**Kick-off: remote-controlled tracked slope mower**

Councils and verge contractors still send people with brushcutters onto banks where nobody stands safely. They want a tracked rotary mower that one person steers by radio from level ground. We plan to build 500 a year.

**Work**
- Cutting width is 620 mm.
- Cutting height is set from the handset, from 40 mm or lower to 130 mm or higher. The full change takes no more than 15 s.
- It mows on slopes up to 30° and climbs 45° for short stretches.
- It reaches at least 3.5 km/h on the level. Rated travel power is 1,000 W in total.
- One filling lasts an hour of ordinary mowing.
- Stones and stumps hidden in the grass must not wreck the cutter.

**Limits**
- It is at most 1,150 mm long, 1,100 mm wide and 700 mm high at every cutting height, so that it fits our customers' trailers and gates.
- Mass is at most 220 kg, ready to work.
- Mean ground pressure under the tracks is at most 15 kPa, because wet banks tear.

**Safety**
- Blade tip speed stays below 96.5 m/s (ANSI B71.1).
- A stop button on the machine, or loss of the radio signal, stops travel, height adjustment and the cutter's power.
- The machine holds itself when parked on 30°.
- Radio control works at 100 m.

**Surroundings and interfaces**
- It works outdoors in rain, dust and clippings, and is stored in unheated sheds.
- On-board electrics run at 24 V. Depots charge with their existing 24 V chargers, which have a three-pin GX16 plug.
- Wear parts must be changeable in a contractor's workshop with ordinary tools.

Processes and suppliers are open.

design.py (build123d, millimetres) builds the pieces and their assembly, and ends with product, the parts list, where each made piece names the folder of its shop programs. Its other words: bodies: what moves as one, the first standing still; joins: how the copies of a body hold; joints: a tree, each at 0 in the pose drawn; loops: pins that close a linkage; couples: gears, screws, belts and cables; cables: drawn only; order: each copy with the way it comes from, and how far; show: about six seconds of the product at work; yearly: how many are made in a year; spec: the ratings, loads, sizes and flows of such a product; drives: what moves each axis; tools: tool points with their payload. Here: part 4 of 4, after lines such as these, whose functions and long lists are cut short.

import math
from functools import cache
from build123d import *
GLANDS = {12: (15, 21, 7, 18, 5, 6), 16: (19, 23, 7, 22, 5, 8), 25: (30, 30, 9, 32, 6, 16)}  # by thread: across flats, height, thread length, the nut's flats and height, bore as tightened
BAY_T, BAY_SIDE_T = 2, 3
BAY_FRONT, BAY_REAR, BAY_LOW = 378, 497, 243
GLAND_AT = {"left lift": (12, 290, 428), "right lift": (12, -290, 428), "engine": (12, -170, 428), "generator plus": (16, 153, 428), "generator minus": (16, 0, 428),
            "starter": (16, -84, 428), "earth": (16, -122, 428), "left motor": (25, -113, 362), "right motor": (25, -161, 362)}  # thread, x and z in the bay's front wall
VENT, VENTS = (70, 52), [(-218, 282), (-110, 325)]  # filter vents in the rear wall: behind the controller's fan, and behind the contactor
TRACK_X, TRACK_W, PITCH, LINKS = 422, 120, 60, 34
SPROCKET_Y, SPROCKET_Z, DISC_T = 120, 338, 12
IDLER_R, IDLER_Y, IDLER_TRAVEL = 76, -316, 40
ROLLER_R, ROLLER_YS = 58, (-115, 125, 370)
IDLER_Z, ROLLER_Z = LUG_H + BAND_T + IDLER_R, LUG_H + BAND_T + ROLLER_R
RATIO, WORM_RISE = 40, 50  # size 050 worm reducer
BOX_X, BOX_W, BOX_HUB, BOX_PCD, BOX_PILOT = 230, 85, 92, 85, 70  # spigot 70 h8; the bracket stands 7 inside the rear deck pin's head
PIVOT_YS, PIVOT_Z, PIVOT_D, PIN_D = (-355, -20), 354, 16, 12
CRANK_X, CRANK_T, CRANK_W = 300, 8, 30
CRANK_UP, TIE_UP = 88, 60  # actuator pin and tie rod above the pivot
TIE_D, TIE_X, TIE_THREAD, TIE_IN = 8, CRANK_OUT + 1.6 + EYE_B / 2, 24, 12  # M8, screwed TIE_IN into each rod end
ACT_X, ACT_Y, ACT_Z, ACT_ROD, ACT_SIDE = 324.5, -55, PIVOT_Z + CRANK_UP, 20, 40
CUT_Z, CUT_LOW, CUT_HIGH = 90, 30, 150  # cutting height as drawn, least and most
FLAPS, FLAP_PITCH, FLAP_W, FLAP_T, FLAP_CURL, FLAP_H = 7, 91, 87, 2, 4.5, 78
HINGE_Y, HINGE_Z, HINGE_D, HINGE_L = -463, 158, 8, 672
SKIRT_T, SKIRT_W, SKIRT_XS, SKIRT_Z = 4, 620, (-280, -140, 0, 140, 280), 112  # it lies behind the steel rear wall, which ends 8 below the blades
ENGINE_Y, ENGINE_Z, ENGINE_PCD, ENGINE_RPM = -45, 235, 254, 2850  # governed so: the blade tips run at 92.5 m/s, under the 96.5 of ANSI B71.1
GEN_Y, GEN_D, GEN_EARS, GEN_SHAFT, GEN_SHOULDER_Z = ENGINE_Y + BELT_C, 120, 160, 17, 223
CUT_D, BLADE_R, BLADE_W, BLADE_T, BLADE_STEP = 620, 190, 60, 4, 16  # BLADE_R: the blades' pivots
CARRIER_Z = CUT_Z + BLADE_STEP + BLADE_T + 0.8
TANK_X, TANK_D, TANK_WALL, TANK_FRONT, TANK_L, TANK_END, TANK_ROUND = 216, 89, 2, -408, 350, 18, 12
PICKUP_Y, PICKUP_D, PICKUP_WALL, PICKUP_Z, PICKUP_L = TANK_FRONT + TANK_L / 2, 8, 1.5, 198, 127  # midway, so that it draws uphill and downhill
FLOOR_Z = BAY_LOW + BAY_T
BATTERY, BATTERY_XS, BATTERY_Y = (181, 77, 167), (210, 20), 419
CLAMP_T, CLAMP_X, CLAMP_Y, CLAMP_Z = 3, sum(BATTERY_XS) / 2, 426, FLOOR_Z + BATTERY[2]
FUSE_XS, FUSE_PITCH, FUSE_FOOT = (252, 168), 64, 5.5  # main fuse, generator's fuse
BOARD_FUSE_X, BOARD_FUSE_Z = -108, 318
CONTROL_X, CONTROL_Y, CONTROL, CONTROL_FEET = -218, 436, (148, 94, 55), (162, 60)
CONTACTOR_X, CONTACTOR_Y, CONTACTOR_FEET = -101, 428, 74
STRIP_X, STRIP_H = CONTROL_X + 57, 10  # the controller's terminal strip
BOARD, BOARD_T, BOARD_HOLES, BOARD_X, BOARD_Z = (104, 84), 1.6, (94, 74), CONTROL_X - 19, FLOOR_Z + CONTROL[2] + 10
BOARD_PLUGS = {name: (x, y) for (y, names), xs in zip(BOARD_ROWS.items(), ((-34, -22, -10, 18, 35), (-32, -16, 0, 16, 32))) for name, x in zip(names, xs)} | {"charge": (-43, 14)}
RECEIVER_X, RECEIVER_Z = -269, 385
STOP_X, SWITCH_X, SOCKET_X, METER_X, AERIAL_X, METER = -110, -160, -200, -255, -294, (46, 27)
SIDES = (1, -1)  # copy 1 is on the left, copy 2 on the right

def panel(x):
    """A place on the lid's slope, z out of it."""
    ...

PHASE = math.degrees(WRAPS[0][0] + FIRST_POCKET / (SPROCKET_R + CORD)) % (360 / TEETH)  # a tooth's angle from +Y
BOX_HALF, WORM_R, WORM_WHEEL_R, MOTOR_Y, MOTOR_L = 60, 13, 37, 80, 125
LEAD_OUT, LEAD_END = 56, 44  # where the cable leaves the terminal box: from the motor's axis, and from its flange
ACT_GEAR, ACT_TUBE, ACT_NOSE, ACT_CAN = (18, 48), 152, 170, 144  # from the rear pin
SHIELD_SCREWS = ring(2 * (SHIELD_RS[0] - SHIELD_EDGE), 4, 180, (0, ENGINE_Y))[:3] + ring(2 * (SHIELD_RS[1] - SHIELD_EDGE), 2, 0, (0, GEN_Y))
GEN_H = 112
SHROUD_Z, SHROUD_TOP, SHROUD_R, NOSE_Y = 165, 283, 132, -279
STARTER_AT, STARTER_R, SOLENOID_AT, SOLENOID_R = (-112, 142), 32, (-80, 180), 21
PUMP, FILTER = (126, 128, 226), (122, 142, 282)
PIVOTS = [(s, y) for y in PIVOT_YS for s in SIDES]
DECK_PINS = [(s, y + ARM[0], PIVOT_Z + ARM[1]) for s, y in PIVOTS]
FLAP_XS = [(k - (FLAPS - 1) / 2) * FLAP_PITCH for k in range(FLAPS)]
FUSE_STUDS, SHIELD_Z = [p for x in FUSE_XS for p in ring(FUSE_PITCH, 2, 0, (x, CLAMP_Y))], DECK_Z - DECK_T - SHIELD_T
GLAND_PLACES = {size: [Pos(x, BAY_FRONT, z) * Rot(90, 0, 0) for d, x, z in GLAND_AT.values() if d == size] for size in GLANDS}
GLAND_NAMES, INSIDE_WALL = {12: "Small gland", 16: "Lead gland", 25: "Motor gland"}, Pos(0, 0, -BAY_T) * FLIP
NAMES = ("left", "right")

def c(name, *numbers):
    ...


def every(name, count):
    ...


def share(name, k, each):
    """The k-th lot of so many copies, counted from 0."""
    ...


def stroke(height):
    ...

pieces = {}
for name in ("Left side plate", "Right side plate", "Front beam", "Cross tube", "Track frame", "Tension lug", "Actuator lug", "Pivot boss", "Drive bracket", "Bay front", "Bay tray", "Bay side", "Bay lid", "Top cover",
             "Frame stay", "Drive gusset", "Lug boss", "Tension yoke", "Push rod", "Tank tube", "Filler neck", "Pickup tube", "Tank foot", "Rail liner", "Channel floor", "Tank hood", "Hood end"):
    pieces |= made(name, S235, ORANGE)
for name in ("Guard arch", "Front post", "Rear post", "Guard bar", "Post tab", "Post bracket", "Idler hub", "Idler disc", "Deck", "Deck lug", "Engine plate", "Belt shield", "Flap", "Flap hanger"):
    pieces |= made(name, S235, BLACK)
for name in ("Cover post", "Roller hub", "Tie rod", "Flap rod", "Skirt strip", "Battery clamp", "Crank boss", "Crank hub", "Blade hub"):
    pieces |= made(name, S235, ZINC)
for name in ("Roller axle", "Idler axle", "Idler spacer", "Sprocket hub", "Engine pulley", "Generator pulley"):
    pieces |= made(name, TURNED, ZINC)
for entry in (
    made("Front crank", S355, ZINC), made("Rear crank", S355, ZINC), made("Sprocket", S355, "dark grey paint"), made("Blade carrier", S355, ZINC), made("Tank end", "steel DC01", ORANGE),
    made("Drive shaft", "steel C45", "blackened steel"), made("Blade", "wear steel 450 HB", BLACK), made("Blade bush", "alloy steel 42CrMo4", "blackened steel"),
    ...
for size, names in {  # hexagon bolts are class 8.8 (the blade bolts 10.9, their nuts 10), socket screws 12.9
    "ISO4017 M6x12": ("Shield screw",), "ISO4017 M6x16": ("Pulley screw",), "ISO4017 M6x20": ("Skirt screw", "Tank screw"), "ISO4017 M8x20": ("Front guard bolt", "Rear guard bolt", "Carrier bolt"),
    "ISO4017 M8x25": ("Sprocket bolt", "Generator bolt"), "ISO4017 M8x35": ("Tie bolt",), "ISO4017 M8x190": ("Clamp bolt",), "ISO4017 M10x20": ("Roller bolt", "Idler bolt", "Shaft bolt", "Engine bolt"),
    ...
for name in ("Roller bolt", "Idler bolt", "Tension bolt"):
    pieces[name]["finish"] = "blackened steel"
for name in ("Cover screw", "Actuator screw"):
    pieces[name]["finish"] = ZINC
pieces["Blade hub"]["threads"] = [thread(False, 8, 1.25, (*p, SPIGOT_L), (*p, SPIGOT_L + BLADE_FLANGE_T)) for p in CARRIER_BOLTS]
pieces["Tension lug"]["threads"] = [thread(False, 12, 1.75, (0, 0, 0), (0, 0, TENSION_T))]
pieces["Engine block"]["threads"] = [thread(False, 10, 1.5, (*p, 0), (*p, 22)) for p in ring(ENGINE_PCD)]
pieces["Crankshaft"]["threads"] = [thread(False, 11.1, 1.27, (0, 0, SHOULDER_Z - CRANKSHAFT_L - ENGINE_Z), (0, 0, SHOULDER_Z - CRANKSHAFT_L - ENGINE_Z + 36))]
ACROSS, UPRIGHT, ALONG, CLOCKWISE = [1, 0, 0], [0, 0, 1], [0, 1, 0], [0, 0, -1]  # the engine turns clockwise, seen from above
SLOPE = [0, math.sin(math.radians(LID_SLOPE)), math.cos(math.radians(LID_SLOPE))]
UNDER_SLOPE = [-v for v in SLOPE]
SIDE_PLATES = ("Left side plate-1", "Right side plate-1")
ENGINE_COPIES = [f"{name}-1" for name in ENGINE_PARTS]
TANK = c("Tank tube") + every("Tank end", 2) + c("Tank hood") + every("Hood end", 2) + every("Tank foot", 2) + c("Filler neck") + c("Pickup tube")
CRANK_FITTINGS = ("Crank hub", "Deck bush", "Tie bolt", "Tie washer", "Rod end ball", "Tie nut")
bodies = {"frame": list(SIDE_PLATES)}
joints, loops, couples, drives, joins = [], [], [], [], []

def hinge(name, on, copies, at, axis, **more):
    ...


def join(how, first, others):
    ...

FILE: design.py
for k, (s, side) in enumerate(zip(SIDES, NAMES)):
    one = lambda *names: [f"{name}-{k + 1}" for name in names]
    sprocket_joint, track_copy = f"{side} sprocket", f"Track-{k + 1}"
    hinge(sprocket_joint, "frame", one("Sprocket", "Sprocket hub", "Drive shaft", "Worm wheel", "Reducer key", "Hub key", "Flange bearing inner ring", "Shaft washer", "Shaft bolt") + share("Sprocket bolt", k, 4),
          (s * TRACK_X, SPROCKET_Y, SPROCKET_Z), ACROSS)
    hinge(f"{side} motor", "frame", one("Motor rotor"), (s * BOX_X, SPROCKET_Y, SPROCKET_Z + WORM_RISE), ALONG)
    couples.append({"follows": f"{side} motor", "drive": sprocket_joint, "ratio": RATIO, "between": one("Motor rotor", "Worm wheel"), "unit": True})
    # 1.6 N m x 40 x 0.70 = 45 N m at 25 A and 75 rpm, and 89 N m at the controller's 50 A; on the level, at the generator's 28 V, it runs up to 100 rpm (4 km/h).
    # Climbing asks 45 N m at 20 degrees, 60 at 30 and 79 at 45: over 20 degrees it is short-time duty, and the controller cuts back by the motor's thermistor.
    # The controller's ramp is set to 0.3 m/s2: at the highest cut on 45 degrees the mower would rear at about 0.45.
    # The worm is too free to lock itself: parked on 30 degrees it puts 0.9 N m on the motor's 4 N m brake.
    drives.append({"joint": sprocket_joint, "by": one("Drive motor", "Motor rotor"), "rated": 45, "peak": 89, "speed": 450, "brake": True})
    hinge(f"{side} idler", "frame", one("Idler disc", "Idler hub") + share("Bearing outer ring", 6 + k, 2), (s * TRACK_X, IDLER_Y, IDLER_Z), ACROSS)
    couples.append({"follows": f"{side} idler", "drive": sprocket_joint, "between": one("Idler disc", "Sprocket"), "belt": track_copy})
    join("weld", f"Idler hub-{k + 1}", one("Idler disc"))
    join("press", f"Idler hub-{k + 1}", share("Bearing outer ring", 6 + k, 2))
    for j, y in enumerate(ROLLER_YS):
        n = 3 * k + j
        hinge(f"{side} roller {j + 1}", "frame", c("Roller hub", n + 1) + share("Road wheel", n, 2) + share("Wheel circlip", n, 2) + share("Bearing outer ring", n, 2), (s * TRACK_X, y, ROLLER_Z), ACROSS)
        couples.append({"follows": f"{side} roller {j + 1}", "drive": sprocket_joint, "between": c("Road wheel", 2 * n + 2) + one("Sprocket"), "belt": track_copy})
        join("press", f"Roller hub-{n + 1}", share("Road wheel", n, 2) + share("Bearing outer ring", n, 2))
        join("snap", f"Roller hub-{n + 1}", share("Wheel circlip", n, 2))
        join("snap", f"Roller axle-{n + 1}", c("Axle circlip", n + 1))
    hinge(f"{side} front crank", "frame", one("Front crank", "Crank boss", *CRANK_FITTINGS) + share("Pivot bush", k, 2) + c("Actuator screw", 2 * k + 1) + c("Actuator nut", 2 * k + 1), (s * CRANK_X, PIVOT_YS[0], PIVOT_Z), ACROSS)
    hinge(f"{side} rear crank", "frame", one("Rear crank") + [f"{name}-{k + 3}" for name in CRANK_FITTINGS] + share("Pivot bush", k + 2, 2), (s * CRANK_X, PIVOT_YS[1], PIVOT_Z), ACROSS)
    hinge(f"{side} tie rod", f"{side} front crank", one("Tie rod") + c("Rod end body", k + 1, k + 3) + c("Jam nut", k + 1, k + 3), (s * TIE_X, PIVOT_YS[0], PIVOT_Z + TIE_UP), ACROSS)
    hinge(f"{side} actuator", "frame", one("Actuator housing", "Actuator nose", "Actuator motor"), (s * ACT_X, ACT_Y, ACT_Z), ACROSS)
    bodies[f"{side} rod"] = one("Actuator rod")
    joints.append({"name": f"{side} lift", "type": "slide", "on": f"{side} actuator", "moves": f"{side} rod", "at": [s * ACT_X, ACT_Y, ACT_Z], "axis": [0, -1, 0], "range": [stroke(CUT_LOW), stroke(CUT_HIGH)]})
    drives.append({"joint": f"{side} lift", "by": one("Actuator housing", "Actuator rod"), "rated": 1500, "peak": 1500, "speed": 6, "brake": True})
    loops += [{"between": [f"{side} rod", f"{side} front crank"], "at": [s * ACT_X, PIVOT_YS[0], ACT_Z], "axis": ACROSS},
              {"between": [f"{side} tie rod", f"{side} rear crank"], "at": [s * TIE_X, PIVOT_YS[1], PIVOT_Z + TIE_UP], "axis": ACROSS}]
    # Bushes and tube plugs are sold oversize; they are drawn as pressed, size on size
    for n, crank_copy in ((k, f"Front crank-{k + 1}"), (k + 2, f"Rear crank-{k + 1}")):
        join("weld", crank_copy, c("Crank hub", n + 1))
        join("press", f"Crank hub-{n + 1}", share("Pivot bush", n, 2))
        join("press", crank_copy, c("Deck bush", n + 1))
    # MIG fillet welds
    join("weld", SIDE_PLATES[k], c("Front beam") + c("Cross tube") + one("Track frame", "Actuator lug", "Drive bracket", "Bay side", "Rail nut") + c("Pivot boss", k + 1, k + 3) + share("Drive gusset", k, 2) + share("Front guard nut", k, 2))
    join("weld", f"Rail liner-{k + 1}", [SIDE_PLATES[k]] + c("Front beam") + c("Pivot boss", k + 1, k + 3))
    join("weld", f"Frame stay-{k + 1}", [SIDE_PLATES[k]] + c("Cross tube") + one("Track frame"))
    join("weld", f"Drive bracket-{k + 1}", share("Drive gusset", k, 2))
    join("weld", f"Actuator lug-{k + 1}", one("Lug boss"))
    join("weld", f"Front crank-{k + 1}", one("Crank boss"))
    join("weld", f"Track frame-{k + 1}", one("Tension lug", "Channel floor"))
    join("weld", f"Bay side-{k + 1}", c("Bay front") + c("Bay tray"))
    join("weld", f"Tension yoke-{k + 1}", one("Push rod"))
    join("weld", f"Guard arch-{k + 1}", one("Front post", "Rear post") + every("Guard bar", 2))
    join("weld", f"Front post-{k + 1}", one("Post tab"))
    join("weld", f"Rear post-{k + 1}", one("Post bracket"))
    join("press", f"Front post-{k + 1}", one("Tube plug"))

DECK_COPIES = (c("Deck") + every("Deck lug", 8) + c("Engine plate") + c("Belt shield") + every("Shield screw", len(SHIELD_SCREWS)) + every("Shield nut", len(SHIELD_SCREWS)) + every("Generator nut", 2)
               + every("Flap hanger", FLAPS - 1) + c("Flap rod") + every("Flap nut", 2) + c("Rear skirt") + c("Skirt strip") + every("Skirt screw", len(SKIRT_XS)) + every("Skirt nut", len(SKIRT_XS))
               + [copy for copy in ENGINE_COPIES if copy != "Crankshaft-1"] + every("Engine bolt", 4) + c("V-belt") + c("Generator") + every("Generator washer", 2) + every("Generator bolt", 2)
               + TANK + every("Tank screw", 4) + every("Tank nut", 4) + c("Fuel cap") + every("Deck pin", 4) + every("Deck washer", 4) + every("Deck split pin", 4))
deck_pins = [(s * CRANK_X, y, z) for s, y, z in DECK_PINS]
hinge("deck", "left front crank", DECK_COPIES, deck_pins[0], ACROSS)
loops += [{"between": ["deck", name], "at": list(at), "axis": ACROSS} for name, at in zip(("right front crank", "left rear crank", "right rear crank"), deck_pins[1:])]
hinge("cutter", "deck", c("Crankshaft") + c("Engine pulley") + c("Blade hub") + c("Blade carrier") + every("Carrier bolt", 2) + c("Cutter washer") + c("Cutter bolt")
      + every("Blade bush", 2) + every("Blade bolt", 2) + every("Blade washer", 2) + every("Blade nut", 2), (0, ENGINE_Y, ENGINE_Z), CLOCKWISE)
drives.append({"joint": "cutter", "by": ["Engine block-1", "Crankshaft-1"], "rated": 24, "peak": 27, "speed": 6 * ENGINE_RPM})  # direct drive, with no clutch and no blade brake
hinge("generator", "deck", c("Generator rotor") + c("Generator pulley") + c("Pulley washer") + c("Pulley screw"), (0, GEN_Y, ENGINE_Z), CLOCKWISE)
couples.append({"follows": "generator", "drive": "cutter", "between": ["Generator pulley-1", "Engine pulley-1"], "belt": "V-belt-1"})
for k, s in enumerate(SIDES):
    hinge(f"blade {k + 1}", "cutter", c("Blade", k + 1), (s * BLADE_R, ENGINE_Y, CARRIER_Z), UPRIGHT)  # free to swing back from a stone; spinning holds it out
for k, x in enumerate(FLAP_XS):
    hinge(f"flap {k + 1}", "deck", c("Flap", k + 1), (x, HINGE_Y, HINGE_Z), ACROSS, slack=True)
bodies["stop button"] = c("Stop button head")
joints.append({"name": "stop button", "type": "slide", "on": "frame", "moves": "stop button", "at": list(panel(STOP_X).position), "axis": UNDER_SLOPE, "range": [0, 5], "holds_by": ["Stop button body-1", "Stop button head-1"]})
join("press", "Top cover-1", every("Cover stud", 2))
join("weld", "Bay front-1", c("Bay tray") + c("Cross tube"))
join("press", "Bay front-1", every("Clinch nut", 3))
join("snap", "Bay tray-1", every("Vent", len(VENTS)))
join("glue", "Bay front-1", c("Receiver") + c("Board fuse") + c("Lid gasket"))  # foam tape; the gasket is self-adhesive
join("snap", "Bay lid-1", c("Power switch") + c("Voltmeter"))
join("press", "Battery clamp-1", every("Fuse stud", len(FUSE_STUDS)))
join("press", "Deck-1", every("Shield nut", len(SHIELD_SCREWS)))
join("weld", "Deck-1", every("Deck lug", 8) + every("Flap hanger", FLAPS - 1) + c("Engine plate"))
join("weld", "Engine plate-1", every("Generator nut", 2))
join("weld", "Tank tube-1", TANK[1:-2])
join("weld", "Tank hood-1", every("Hood end", 2) + TANK[-2:])
# Screws that turn or shake and have no lock nut go in with medium-strength thread glue
for screw, into, holes, each in (("Roller bolt", "Roller axle", 6, 2), ("Idler bolt", "Idler axle", 2, 2), ("Shaft bolt", "Drive shaft", 2, 1), ("Sprocket bolt", "Sprocket hub", 2, 4), ("Reducer screw", "Reducer case", 2, 4),
                                 ("Engine bolt", "Engine block", 1, 4), ("Cutter bolt", "Crankshaft", 1, 1), ("Pulley screw", "Generator rotor", 1, 1), ("Carrier bolt", "Blade hub", 1, 2), ("Front guard bolt", "Front guard nut", 4, 1),
                                 ("Generator bolt", "Generator nut", 2, 1), ("Shield screw", "Shield nut", len(SHIELD_SCREWS), 1), ("Cover screw", "Rail nut", 2, 1)):
    for k in range(holes):
        join("glue", f"{into}-{k + 1}", share(screw, k, each))


def put(copies, way=None, travel=0, **more):
    return {"put": copies, **({"from": list(way), "travel": travel} if way else {}), **more}


def group(name, steps):
    return {"group": name, "steps": steps}


ABOVE, BELOW, AHEAD, BEHIND = (0, 0, 1), (0, 0, -1), (0, -1, 0), (0, 1, 0)
order = []
for k, (s, side) in enumerate(zip(SIDES, NAMES)):  # the welded sides
    order.append(group(f"{side} side", [
        put([SIDE_PLATES[k]]), put(c("Pivot boss", k + 1, k + 3) + c("Drive bracket", k + 1), (-s, 0, 0), 80),
        put(c("Rail nut", k + 1), BELOW, 30), put(share("Drive gusset", k, 2) + share("Front guard nut", k, 2), (-s, 0, 0), 80), put(c("Rail liner", k + 1), (-s, 0, 0), 80),
        put(c("Actuator lug", k + 1) + c("Track frame", k + 1), (s, 0, 0), 40), put(c("Channel floor", k + 1), BELOW, 120), put(c("Tension lug", k + 1) + c("Lug boss", k + 1), ABOVE, 40)]))
order += [
    group("bay", [put(c("Bay tray")), put(c("Bay front"), ABOVE, 60), put(c("Bay side", 1), (1, 0, 0), 40), put(c("Bay side", 2), (-1, 0, 0), 40), put(c("Cross tube"), AHEAD, 80)]),
    put(["@bay"]), put(["@left side"], (1, 0, 0), 200), put(["@right side"], (-1, 0, 0), 200), put(c("Front beam") + every("Frame stay", 2), AHEAD, 120),
    put(every("Clinch nut", 3), BELOW, 20), put(c("Lid gasket"), ABOVE, 20)]
for k, (s, side) in enumerate(zip(SIDES, NAMES)):  # wheels and drives
    one, outside, inside = (lambda *names: [f"{name}-{k + 1}" for name in names]), (s, 0, 0), (-s, 0, 0)

    def bearings(n):
        return [put(c("Bearing outer ring", 2 * n + i) + c("Bearing inner ring", 2 * n + i), way, 30) for i, way in ((1, inside), (2, outside))]

    for n in range(3 * k, 3 * k + 3):
        order += [
            group(f"roller {n + 1}", [put(c("Roller hub", n + 1)), put(c("Road wheel", 2 * n + 1), inside, 40), put(c("Road wheel", 2 * n + 2), outside, 40),
                                      put(c("Wheel circlip", 2 * n + 1), inside, 20), put(c("Wheel circlip", 2 * n + 2), outside, 20), *bearings(n),
                                      put(c("Roller axle", n + 1), inside, 130), put(c("Axle circlip", n + 1), outside, 20)]),
            put([f"@roller {n + 1}"], BELOW, 120), put(c("Roller bolt", 2 * n + 1), inside, 30), put(c("Roller bolt", 2 * n + 2), outside, 30)]
    order += [
        group(f"{side} tensioner", [put(one("Tension yoke")), put(one("Push rod"), BEHIND, 30)]), put([f"@{side} tensioner"], AHEAD, 350),
        group(f"{side} idler", [put(one("Idler hub")), put(one("Idler disc"), outside, 60), *bearings(6 + k), put(one("Idler axle"), inside, 130), put(one("Idler spacer"), outside, 30)]),
        put([f"@{side} idler"], AHEAD, 160),
        put(c("Idler washer", 2 * k + 1), inside, 20), put(c("Idler washer", 2 * k + 2), outside, 20), put(c("Idler bolt", 2 * k + 1), inside, 30), put(c("Idler bolt", 2 * k + 2), outside, 30),
        group(f"{side} tension screw", [put(one("Tension bolt")), put(one("Tension nut"), AHEAD, 70)]), put([f"@{side} tension screw"], BEHIND, 70),
        put(one("Reducer case", "Worm wheel", "Drive motor", "Motor rotor"), path=[[-s * 12, 0, 0], [0, -65, 0], [0, 0, 250]]), put(share("Reducer screw", k, 4), outside, 90),
        group(f"{side} shaft", [put(one("Drive shaft")), put(one("Reducer key"), (0, math.cos(math.radians(PHASE)), math.sin(math.radians(PHASE))), 20)]), put([f"@{side} shaft"], outside, 200),
        put(one("Flange bearing housing", "Flange bearing outer ring", "Flange bearing inner ring"), outside, 110),
        put(share("Flange washer", k, 2), outside, 20), put(share("Flange bolt", k, 2), outside, 50), put(share("Flange nut", k, 2), inside, 25),
        put(one("Hub key"), (0, math.cos(math.radians(PHASE)), math.sin(math.radians(PHASE))), 20), put(one("Sprocket hub"), outside, 70), put(one("Sprocket"), outside, 40), put(share("Sprocket bolt", k, 4), outside, 40),
        put(one("Shaft washer"), outside, 20), put(one("Shaft bolt"), outside, 30)]
for n, (s, y) in enumerate(PIVOTS):  # the cranks
    crank_copy, boss = (f"Front crank-{n + 1}", [put(c("Crank boss", n + 1), (s, 0, 0), 20)]) if n < 2 else (f"Rear crank-{n - 1}", [])
    order += [
        group(f"crank {n + 1}", [put([crank_copy]), *boss, put(c("Crank hub", n + 1), (-s, 0, 0), 20), put(c("Pivot bush", 2 * n + 1) + c("Deck bush", n + 1), (s, 0, 0), 20), put(c("Pivot bush", 2 * n + 2), (-s, 0, 0), 20)]),
        put([f"@crank {n + 1}"], path=[[-s * 10, 0, 0]] * len(boss) + [[0, 0, -450]]),
        put(c("Pivot pin", n + 1), (s, 0, 0), 90), put(c("Pivot washer", n + 1), (-s, 0, 0), 20), put(c("Pivot split pin", n + 1), BEHIND, 30)]
order += [
    group("tank", [put(c("Tank tube")), put(c("Tank end", 1), BEHIND, 30), put(c("Tank end", 2), AHEAD, 30), put(every("Hood end", 2), ABOVE, 30), put(c("Tank hood"), ABOVE, 60),
                   put(c("Filler neck") + c("Pickup tube"), ABOVE, 130), put(every("Tank foot", 2), BELOW, 20)]),
    group("generator", [put(c("Generator") + c("Generator rotor")), put(c("Generator pulley"), BELOW, 40), put(c("Pulley washer"), BELOW, 20), put(c("Pulley screw"), BELOW, 30)]),
    group("rotor", [put(c("Blade carrier")), put(c("Blade hub"), ABOVE, 30), put(every("Carrier bolt", 2), BELOW, 30), put(every("Blade", 2), BELOW, 30), put(every("Blade bush", 2), BELOW, 30),
                    put(every("Blade bolt", 2), BELOW, 50), put(every("Blade washer", 2), ABOVE, 30), put(every("Blade nut", 2), ABOVE, 30)]),
    group("engine plate", [put(c("Engine plate")), put(every("Generator nut", 2), BELOW, 60)]),
    group("mowing unit", [
        put(c("Deck")), put(every("Shield nut", len(SHIELD_SCREWS)), ABOVE, 20), put(every("Deck lug", 8) + ["@engine plate"], ABOVE, 60), put(every("Flap hanger", FLAPS - 1), BELOW, 40),
        put(every("Flap", FLAPS), BELOW, 100), put(c("Flap rod"), (1, 0, 0), 700), put(c("Flap nut", 1), (1, 0, 0), 25), put(c("Flap nut", 2), (-1, 0, 0), 25),
        put(c("Rear skirt"), BEHIND, 20), put(c("Skirt strip"), BEHIND, 20), put(every("Skirt screw", len(SKIRT_XS)), BEHIND, 25), put(every("Skirt nut", len(SKIRT_XS)), AHEAD, 25),
        put(["@tank"], ABOVE, 60), put(c("Tank nut", 1, 3), (1, 0, 0), 20), put(c("Tank nut", 2, 4), (-1, 0, 0), 20), put(every("Tank screw", 4), BELOW, 30),
        put(ENGINE_COPIES, ABOVE, 250), put(every("Engine bolt", 4), BELOW, 80), put(c("Engine pulley"), BELOW, 100),
        put(["@generator"], ABOVE, 60), put(c("V-belt"), in_place="wound"), put(every("Generator washer", 2), ABOVE, 20), put(every("Generator bolt", 2), ABOVE, 30),
        put(c("Belt shield"), BELOW, 60), put(every("Shield screw", len(SHIELD_SCREWS)), BELOW, 25), put(["@rotor"], BELOW, 130), put(c("Cutter washer"), BELOW, 30), put(c("Cutter bolt"), BELOW, 80)]),
    put(["@mowing unit"], BELOW, 520)]
for n, (s, y) in enumerate(PIVOTS):  # the deck is hung on the cranks
    way_in, way_washer = ([[s * 250, 0, 0]], [[-s * 12, 0, 0], [0, 0, 60]]) if n < 2 else ([[-s * 40, 0, 0], [0, 170, 0], [0, 0, -250]], [[s * 12, 0, 0], [0, 170, 0]])
    order += [put(c("Deck pin", n + 1), path=way_in), put(c("Deck washer", n + 1), path=way_washer), put(c("Deck split pin", n + 1), BEHIND, 30)]
for k, (s, side) in enumerate(zip(SIDES, NAMES)):  # tie rods, actuators and tracks
    one, outside, inside = (lambda *names: [f"{name}-{k + 1}" for name in names]), (s, 0, 0), (-s, 0, 0)
    order += [
        group(f"{side} tie", [put(one("Tie rod")), put(c("Jam nut", k + 1), AHEAD, 25), put(c("Jam nut", k + 3), BEHIND, 25),
                              put(c("Rod end body", k + 1) + c("Rod end ball", k + 1), AHEAD, 20), put(c("Rod end body", k + 3) + c("Rod end ball", k + 3), BEHIND, 20)]),
        put(c("Tie washer", k + 1, k + 3), outside, 32), put([f"@{side} tie"], path=[[s * 13, 0, 0], [0, 0, 150]]), put(c("Tie bolt", k + 1, k + 3), outside, 45), put(c("Tie nut", k + 1, k + 3), inside, 25),
        put(one("Actuator housing", "Actuator nose", "Actuator motor", "Actuator rod"), ABOVE, 60),  # the lock nuts leave its eyes 0.4 of play
        put(c("Actuator screw", 2 * k + 1), outside, 55), put(c("Actuator nut", 2 * k + 1), inside, 20), put(c("Actuator screw", 2 * k + 2), inside, 55), put(c("Actuator nut", 2 * k + 2), outside, 20),
        put(one("Track"), in_place="wound")]
order += [
    put(c("Controller") + c("Contactor"), ABOVE, 220), put(every("Bay screw", 6), ABOVE, 220), put(every("Bay nut", 6), BELOW, 20),
    put(every("Standoff", 4), ABOVE, 160), put(c("Relay board"), ABOVE, 160), put(every("Board screw", 4), ABOVE, 160), put(c("Receiver"), path=[[0, 20, 0], [0, 0, 100]]),
    put(c("Board fuse"), path=[[0, 5, 0], [0, 0, 160]]), put(every("Vent", len(VENTS)), BEHIND, 20),
    put([copy for d, name in GLAND_NAMES.items() for copy in every(name, len(GLAND_PLACES[d]))], path=[[0, -85, 0], [0, 0, 130]]),
    put([copy for d, name in GLAND_NAMES.items() for copy in every(f"{name} nut", len(GLAND_PLACES[d]))], path=[[0, 12, 0], [0, 0, 130]]),
    group("cover", [put(c("Top cover")), put(every("Cover stud", 2), ABOVE, 20)]),
    put(every("Cover post", 2) + every("Cover washer", 2), ABOVE, 30), put(["@cover"], ABOVE, 120), put(every("Cover screw", 2), ABOVE, 75), put(every("Cover nut", 2), BELOW, 400),
    group("guard", [put(c("Guard arch", 1)), put(c("Front post", 1) + c("Rear post", 1), BELOW, 40), put(every("Guard bar", 2), (-1, 0, 0), 40), put(c("Guard arch", 2), (-1, 0, 0), 40),
                    put(c("Front post", 2) + c("Rear post", 2), BELOW, 40), put(every("Post tab", 2), BEHIND, 30), put(every("Post bracket", 2), BELOW, 30), put(every("Tube plug", 2), BELOW, 25)]),
    put(["@guard"], ABOVE, 260)]
for k, s in enumerate(SIDES):
    order += [put(share("Front guard bolt", k, 2), (s, 0, 0), 30), put(share("Rear guard bolt", k, 2), path=[[-s * 30, 0, 0], [0, 0, 100]]), put(share("Rear guard nut", k, 2), path=[[s * 14, 0, 0], [0, 0, 100]])]
order += [
    group("clamp", [put(c("Battery clamp")), put(every("Fuse stud", len(FUSE_STUDS)), BELOW, 30)]),
    put(every("Battery", 2), path=[[0, 6, 0], [0, 0, 220]]), put(["@clamp"], ABOVE, 50), put(c("Clamp bolt"), ABOVE, 200), put(c("Clamp nut"), BELOW, 30),
    put(c("Fuse holder") + c("Generator fuse"), ABOVE, 30), put(every("Fuse nut", len(FUSE_STUDS)), ABOVE, 20),
    group("lid", [put(c("Bay lid")), put(c("Stop button body") + c("Stop button head"), SLOPE, 30), put(c("Stop button nut"), UNDER_SLOPE, 25), put(c("Stop button contacts"), UNDER_SLOPE, 25),
                  put(c("Power switch") + c("Voltmeter") + c("Aerial"), SLOPE, 35), put(c("Charge socket") + c("Aerial nut"), UNDER_SLOPE, 25), put(c("Socket nut"), SLOPE, 20), put(c("Socket cap"), SLOPE, 20)]),
    put(["@lid"], path=[[0, 0, 70], [0, 200, 0]]), put(every("Lid knob", 3), ABOVE, 30), put(c("Fuel cap"), path=[[0, 0, 30], [0, -200, 0]])]

# Supply: two 12 V 20 Ah blocks in series, charged at 28 V by the generator (54 A, through its own 80 A fuse) or by the charge socket (3 A, through a 5 A fuse and a diode on the board: its pins are dead).
# 24 V, behind the 125 A main fuse, in 16 mm2: the starter's solenoid, which returns by the engine's earth lead, and the 200 A contactor, which feeds the controller (102 A at most).
# Controller: each motor 25 A, limited to 50 A, in a hybrid cable of 3 x 6 mm2 with the cores for its Hall sensors, thermistor and brake (0.9 A); its own fan; two pulse inputs from the relay board.
# 24 V, behind the 10 A fuse beside the contactor and the power switch: the voltmeter, and the board's converter for 5 V, 0.1 A (processor, tilt sensor and receiver).
# 24 V, behind the stop button and the arming relay too: both actuators (1.5 A each, in parallel, reversed by two relays), the starter solenoid's coil (2 A) and the contactor's coil.
# So the stop button or a lost signal cuts the lift, the starter and the tracks, sets the brakes and earths the ignition coil; the processor senses the button and the lift's current.
# Each lead has a plug of its own kind on the board, but for the two actuators, which may change places.
# Ring lugs, terminal boots, plugs, cable ties and hose clips belong to the cables and aren't drawn
RED, LEAD, LEFT, RIGHT = "red rubber", "black rubber", (1, 0, 0), (-1, 0, 0)
POLE_Y, POLE_Z, STUD_Z = BATTERY_Y - BATTERY[1] / 2 + 12, CLAMP_Z + 2, FLOOR_Z + 70
POLES = [(x + s * (BATTERY[0] / 2 - 14), POLE_Y, POLE_Z) for x in BATTERY_XS for s in SIDES]  # +24 V, the link's two ends, 0 V
LIVE_STUD, SWITCHED_STUD = [(CONTACTOR_X, CONTACTOR_Y + s * 14, STUD_Z) for s in SIDES]
STRIP = {name: (STRIP_X, CONTROL_Y + 17 * (k - 2), FLOOR_Z + CONTROL[2] + STRIP_H) for k, name in enumerate(("minus", "plus", "right", "left", "signal"))}
PLUG = {name: (BOARD_X + x, CONTROL_Y + y, BOARD_Z + BOARD_T) for name, (x, y) in BOARD_PLUGS.items()}
cables = []


def cable(d, finish, *route):
    """Each station is (point, direction) on the frame, or (point, direction, body)."""
    cables.append({"d": d, "finish": finish, "through": [[body[0] if body else "frame", [round(v, 1) for v in at], list(way)] for at, way, *body in route]})


def wall(name):
    """Straight through that gland."""
    d, x, z = GLAND_AT[name]
    return [((x, y, z), BEHIND) for y in (BAY_FRONT - GLANDS[d][1], BAY_FRONT + GLANDS[d][2])]


def fuse(k, end, side):
    """A terminal at the left (1) or right end of that holder, on its rear (1) or front side."""
    return FUSE_XS[k] + 15 * end, CLAMP_Y + 9 * side, CLAMP_Z + 14


def behind(x, depth):
    """A terminal on the back of the lid."""
    return tuple((panel(x) * Pos(0, 0, -depth)).position), UNDER_SLOPE


cable(8, RED, (POLES[0], (-1, 0, 0.4)), (fuse(0, -1, -1), (-1, 1, 0)))
cable(8, RED, (fuse(0, 1, 1), (-1, 0.6, -0.3)), ((225, 444, 420), RIGHT), ((120, 444, 420), RIGHT), ((-56, 429, 427), RIGHT), ((-86, 429, 397), BELOW), ((-86, 433, 360), (0, 0.2, -1)), (LIVE_STUD, (-0.6, 0.1, -1)))
cable(8, LEAD, (POLES[1], RIGHT), (POLES[2], RIGHT))
cable(8, LEAD, (POLES[3], RIGHT), ((-100, 393, 408), (-1, 0, -0.3)), ((-137, 395, 360), (-0.15, 0, -1)), (STRIP["minus"], (-0.7, 0.2, -1)))
cable(8, RED, (SWITCHED_STUD, (-1, 0, 0.4)), (STRIP["plus"], (-1, 0.1, -0.6)))
LEAD_X, LEAD_Y, LEAD_Z = BOX_X - LEAD_OUT, SPROCKET_Y + MOTOR_Y + LEAD_END, SPROCKET_Z + WORM_RISE
cable(16, LEAD, ((LEAD_X, LEAD_Y, LEAD_Z), BEHIND), ((LEAD_X - 56, LEAD_Y + 55, 378), (-1, 0, -0.15)), ((-57, 293, 362), RIGHT), *wall("left motor"), (STRIP["left"], (-0.6, 0.3, -1)))
cable(16, LEAD, ((-LEAD_X, LEAD_Y, LEAD_Z), BEHIND), *wall("right motor"), (STRIP["right"], BELOW))
for s, side in zip(SIDES, NAMES):
    in_bay = [((268, 406, 438), (-1, 0, 0.25)), ((200, 402, 445), RIGHT), ((-180, 400, 445), RIGHT), ((-235, 404, 390), (-0.25, 0, -1))] if s > 0 else [((-282, 408, 402), (0.3, 0, -1))]
    cable(6, LEAD, ((s * (ACT_X - ACT_SIDE), ACT_Y - ACT_GEAR[0], ACT_Z), BEHIND, f"{side} actuator"), ((s * 288, 40, 422), BEHIND), ((s * 288, 290, 426), BEHIND), *wall(f"{side} lift"), *in_bay, (PLUG[f"{side} lift"], BELOW))
RECTIFIER_Z = ENGINE_Z + GEN_H + 8
cable(8, RED, ((25, GEN_Y - 2, RECTIFIER_Z), (1, -0.8, 0), "deck"), ((105, GEN_Y - 35, RECTIFIER_Z - 10), LEFT, "deck"), ((140, GEN_Y + 10, RECTIFIER_Z + 10), (0, 1, 0.8), "deck"), ((145, 290, 424), (0.1, 1, 0.2)), *wall("generator plus"), (fuse(1, -1, -1), BEHIND))
cable(8, RED, (fuse(1, 1, -1), (1, -0.7, 0)), (fuse(0, -1, -1), (1, 0.7, 0)))
cable(8, LEAD, ((25, GEN_Y + 14, RECTIFIER_Z), (1, -0.6, 0), "deck"), ((80, GEN_Y - 8, RECTIFIER_Z - 6), LEFT, "deck"), ((108, GEN_Y + 28, RECTIFIER_Z + 6), (-0.1, 1, 0.6), "deck"), ((50, 295, 424), (-1, 0.8, 0.2)), *wall("generator minus"),
      ((-28, 413, 425), (-1, 0, -0.2)), (POLES[3], (-0.4, -1, -0.4)))
SOLENOID = [(SOLENOID_AT[0], ENGINE_Y + SOLENOID_AT[1] + SOLENOID_R, ENGINE_Z + z) for z in (100, 120)]  # its main stud and its coil's tab
EARTH = (-50, ENGINE_Y + 116, ENGINE_Z + 40)  # on the engine's sump
COIL = (-135, ENGINE_Y - 10, ENGINE_Z + SHROUD_Z)  # the ignition's stop lead, under the shroud
RISING = (0, 0.1, 1)
for d, finish, name, loop, ends in (  # starter, earth and control leads; their loops give the lift its slack, down to the lowest cut
        (8, RED, "starter", [(SOLENOID[0], (0, 1, -0.6)), ((-100, 230, 260), BEHIND), ((-100, 266, 304), RISING)],
         [((-84, 412, 401), BELOW), ((-90, 420, 350), (-0.1, 0.4, -1)), (LIVE_STUD, (-0.4, 0.6, -1))]),
        (8, LEAD, "earth", [(EARTH, BEHIND), ((-72, 125, 268), (-0.8, 1, -0.1)), ((-158, 205, 240), (0, 1, -0.2)), ((-128, 268, 290), (0.3, 0.1, 1))],
         [((-94, 413, 428), LEFT), (POLES[3], (0.7, -1, -0.6))]),
        (6, LEAD, "engine", [(SOLENOID[1], (-0.8, 1, -0.6)), ((-138, 225, 282), BEHIND), ((-138, 258, 320), RISING)],
         [((-182, 408, 402), (-0.5, 0, -1)), (PLUG["engine"], BELOW)])):
    cable(d, finish, *[(*station, "deck") for station in loop], ((GLAND_AT[name][1], 315, 420), (0, 1, 0.5)), *wall(name), *ends)
cable(2, LEAD, (SOLENOID[1], (-0.6, 1, 0.3), "deck"), ((-125, 150, 365), (-1, -0.6, 0.1), "deck"), ((-150, 97, 375), AHEAD, "deck"), ((-124, 45, 380), (0.2, -1, 0), "deck"), ((-124, -20, 380), AHEAD, "deck"), (COIL, ABOVE, "deck"))
BOARD_FUSE = [(BOARD_FUSE_X + s * 18, BAY_FRONT + BAY_T + 6, BOARD_FUSE_Z) for s in SIDES]
cable(4, RED, (LIVE_STUD, (1, -0.4, 0.2)), ((-76, 402, 318), AHEAD), (BOARD_FUSE[0], RIGHT))
cable(4, RED, (BOARD_FUSE[1], RIGHT), ((-160, 387, 330), (-1, 0, 0.4)), ((-188, 394, 334), (-1, 0.4, -0.2)), (PLUG["supply"], BELOW))
cable(4, LEAD, (STRIP["minus"], (-0.5, 0, 1)), ((-184, 404, 328), RIGHT), (PLUG["supply"], (-0.3, 0, -1)))
# the lid's leads have loops, so that it lifts far enough for a hand to reach their plugs
cable(4, LEAD, behind(STOP_X, 47), ((-132, 416, 374), (-1, -0.2, 0.2)), ((-175, 416, 376), (-1, 0, -0.2)), ((-220, 420, 352), RIGHT), ((-252, 442, 354), BEHIND), (PLUG["stop"], BELOW))
cable(4, LEAD, behind(SWITCH_X, 22), ((-188, 428, 364), RIGHT), ((-262, 426, 366), RIGHT), ((-288, 450, 362), BEHIND), (PLUG["switch"], BELOW))
cable(3, LEAD, behind(METER_X, 20), ((-232, 436, 374), LEFT), ((-178, 452, 372), BEHIND), ((-205, 476, 364), RIGHT), ((-250, 476, 356), RIGHT), (PLUG["meter"], BELOW))
cable(4, LEAD, behind(SOCKET_X, BAY_T + 12), ((-228, 436, 382), RIGHT), ((-265, 434, 376), (-1, 0, -0.4)), (PLUG["charge"], BELOW))
cable(2, LEAD, behind(AERIAL_X, 10), ((-262, 440, 392), LEFT), ((-195, 420, 392), AHEAD), ((RECEIVER_X + 23, BAY_FRONT + BAY_T + 7, RECEIVER_Z), RIGHT))
cable(3, LEAD, ((RECEIVER_X, BAY_FRONT + BAY_T + 7, RECEIVER_Z - 13), BELOW), (PLUG["radio"], BELOW))
cable(3, LEAD, (PLUG["controller"], ABOVE), ((-183, 470, 340), LEFT), (STRIP["signal"], BELOW))
cable(3, LEAD, (PLUG["contactor"], ABOVE), ((-175, 480, 348), LEFT), ((-120, 484, 320), (0.4, 0, -1)), ((CONTACTOR_X, CONTACTOR_Y + 26, FLOOR_Z + 40), AHEAD))
# the fuel hose, from the tank's pickup tube to the filter
cable(13, LEAD, ((TANK_X, PICKUP_Y, PICKUP_Z + PICKUP_L), ABOVE, "deck"), ((TANK_X + 6, PICKUP_Y + 46, 369), BEHIND, "deck"), ((205, -75, 366), (-0.3, 1, 0), "deck"), ((165, -25, 385), (-0.6, 0.6, 0.7), "deck"),
      ((137, 8, 470), (-0.1, 0, 1), "deck"), ((FILTER[0], ENGINE_Y + FILTER[1] - 16, ENGINE_Z + FILTER[2]), BEHIND, "deck"))

product = {
    "name": "Remote-controlled tracked slope mower",
    "yearly": 500,
    "pieces": pieces,
    "bodies": bodies,
    "joins": joins,
    "joints": joints,
    "loops": loops,
    "couples": couples,
    "drives": drives,
    "tools": [{"on": "Blade carrier-1", "at": [0, ENGINE_Y, CUT_Z], "payload_kg": 0}],
    "cables": cables,
    "order": order,
    "show": [
        {"move": {"left lift": stroke(CUT_HIGH), "cutter": 360}, "seconds": 1},
        {"move": {"left lift": stroke(CUT_LOW), "cutter": 1080}, "seconds": 1.5},
        {"move": {"left sprocket": 360, "right sprocket": 360, "cutter": 2520}, "seconds": 2, "steady": True},
        {"move": {"left sprocket": 540, "right sprocket": 180, "left lift": 0, "cutter": 3600}, "seconds": 1.5},
    ],
    "spec": {"size": [980, 990, 640], "grams": 180000, "volts": 24, "watts": 1000},
}
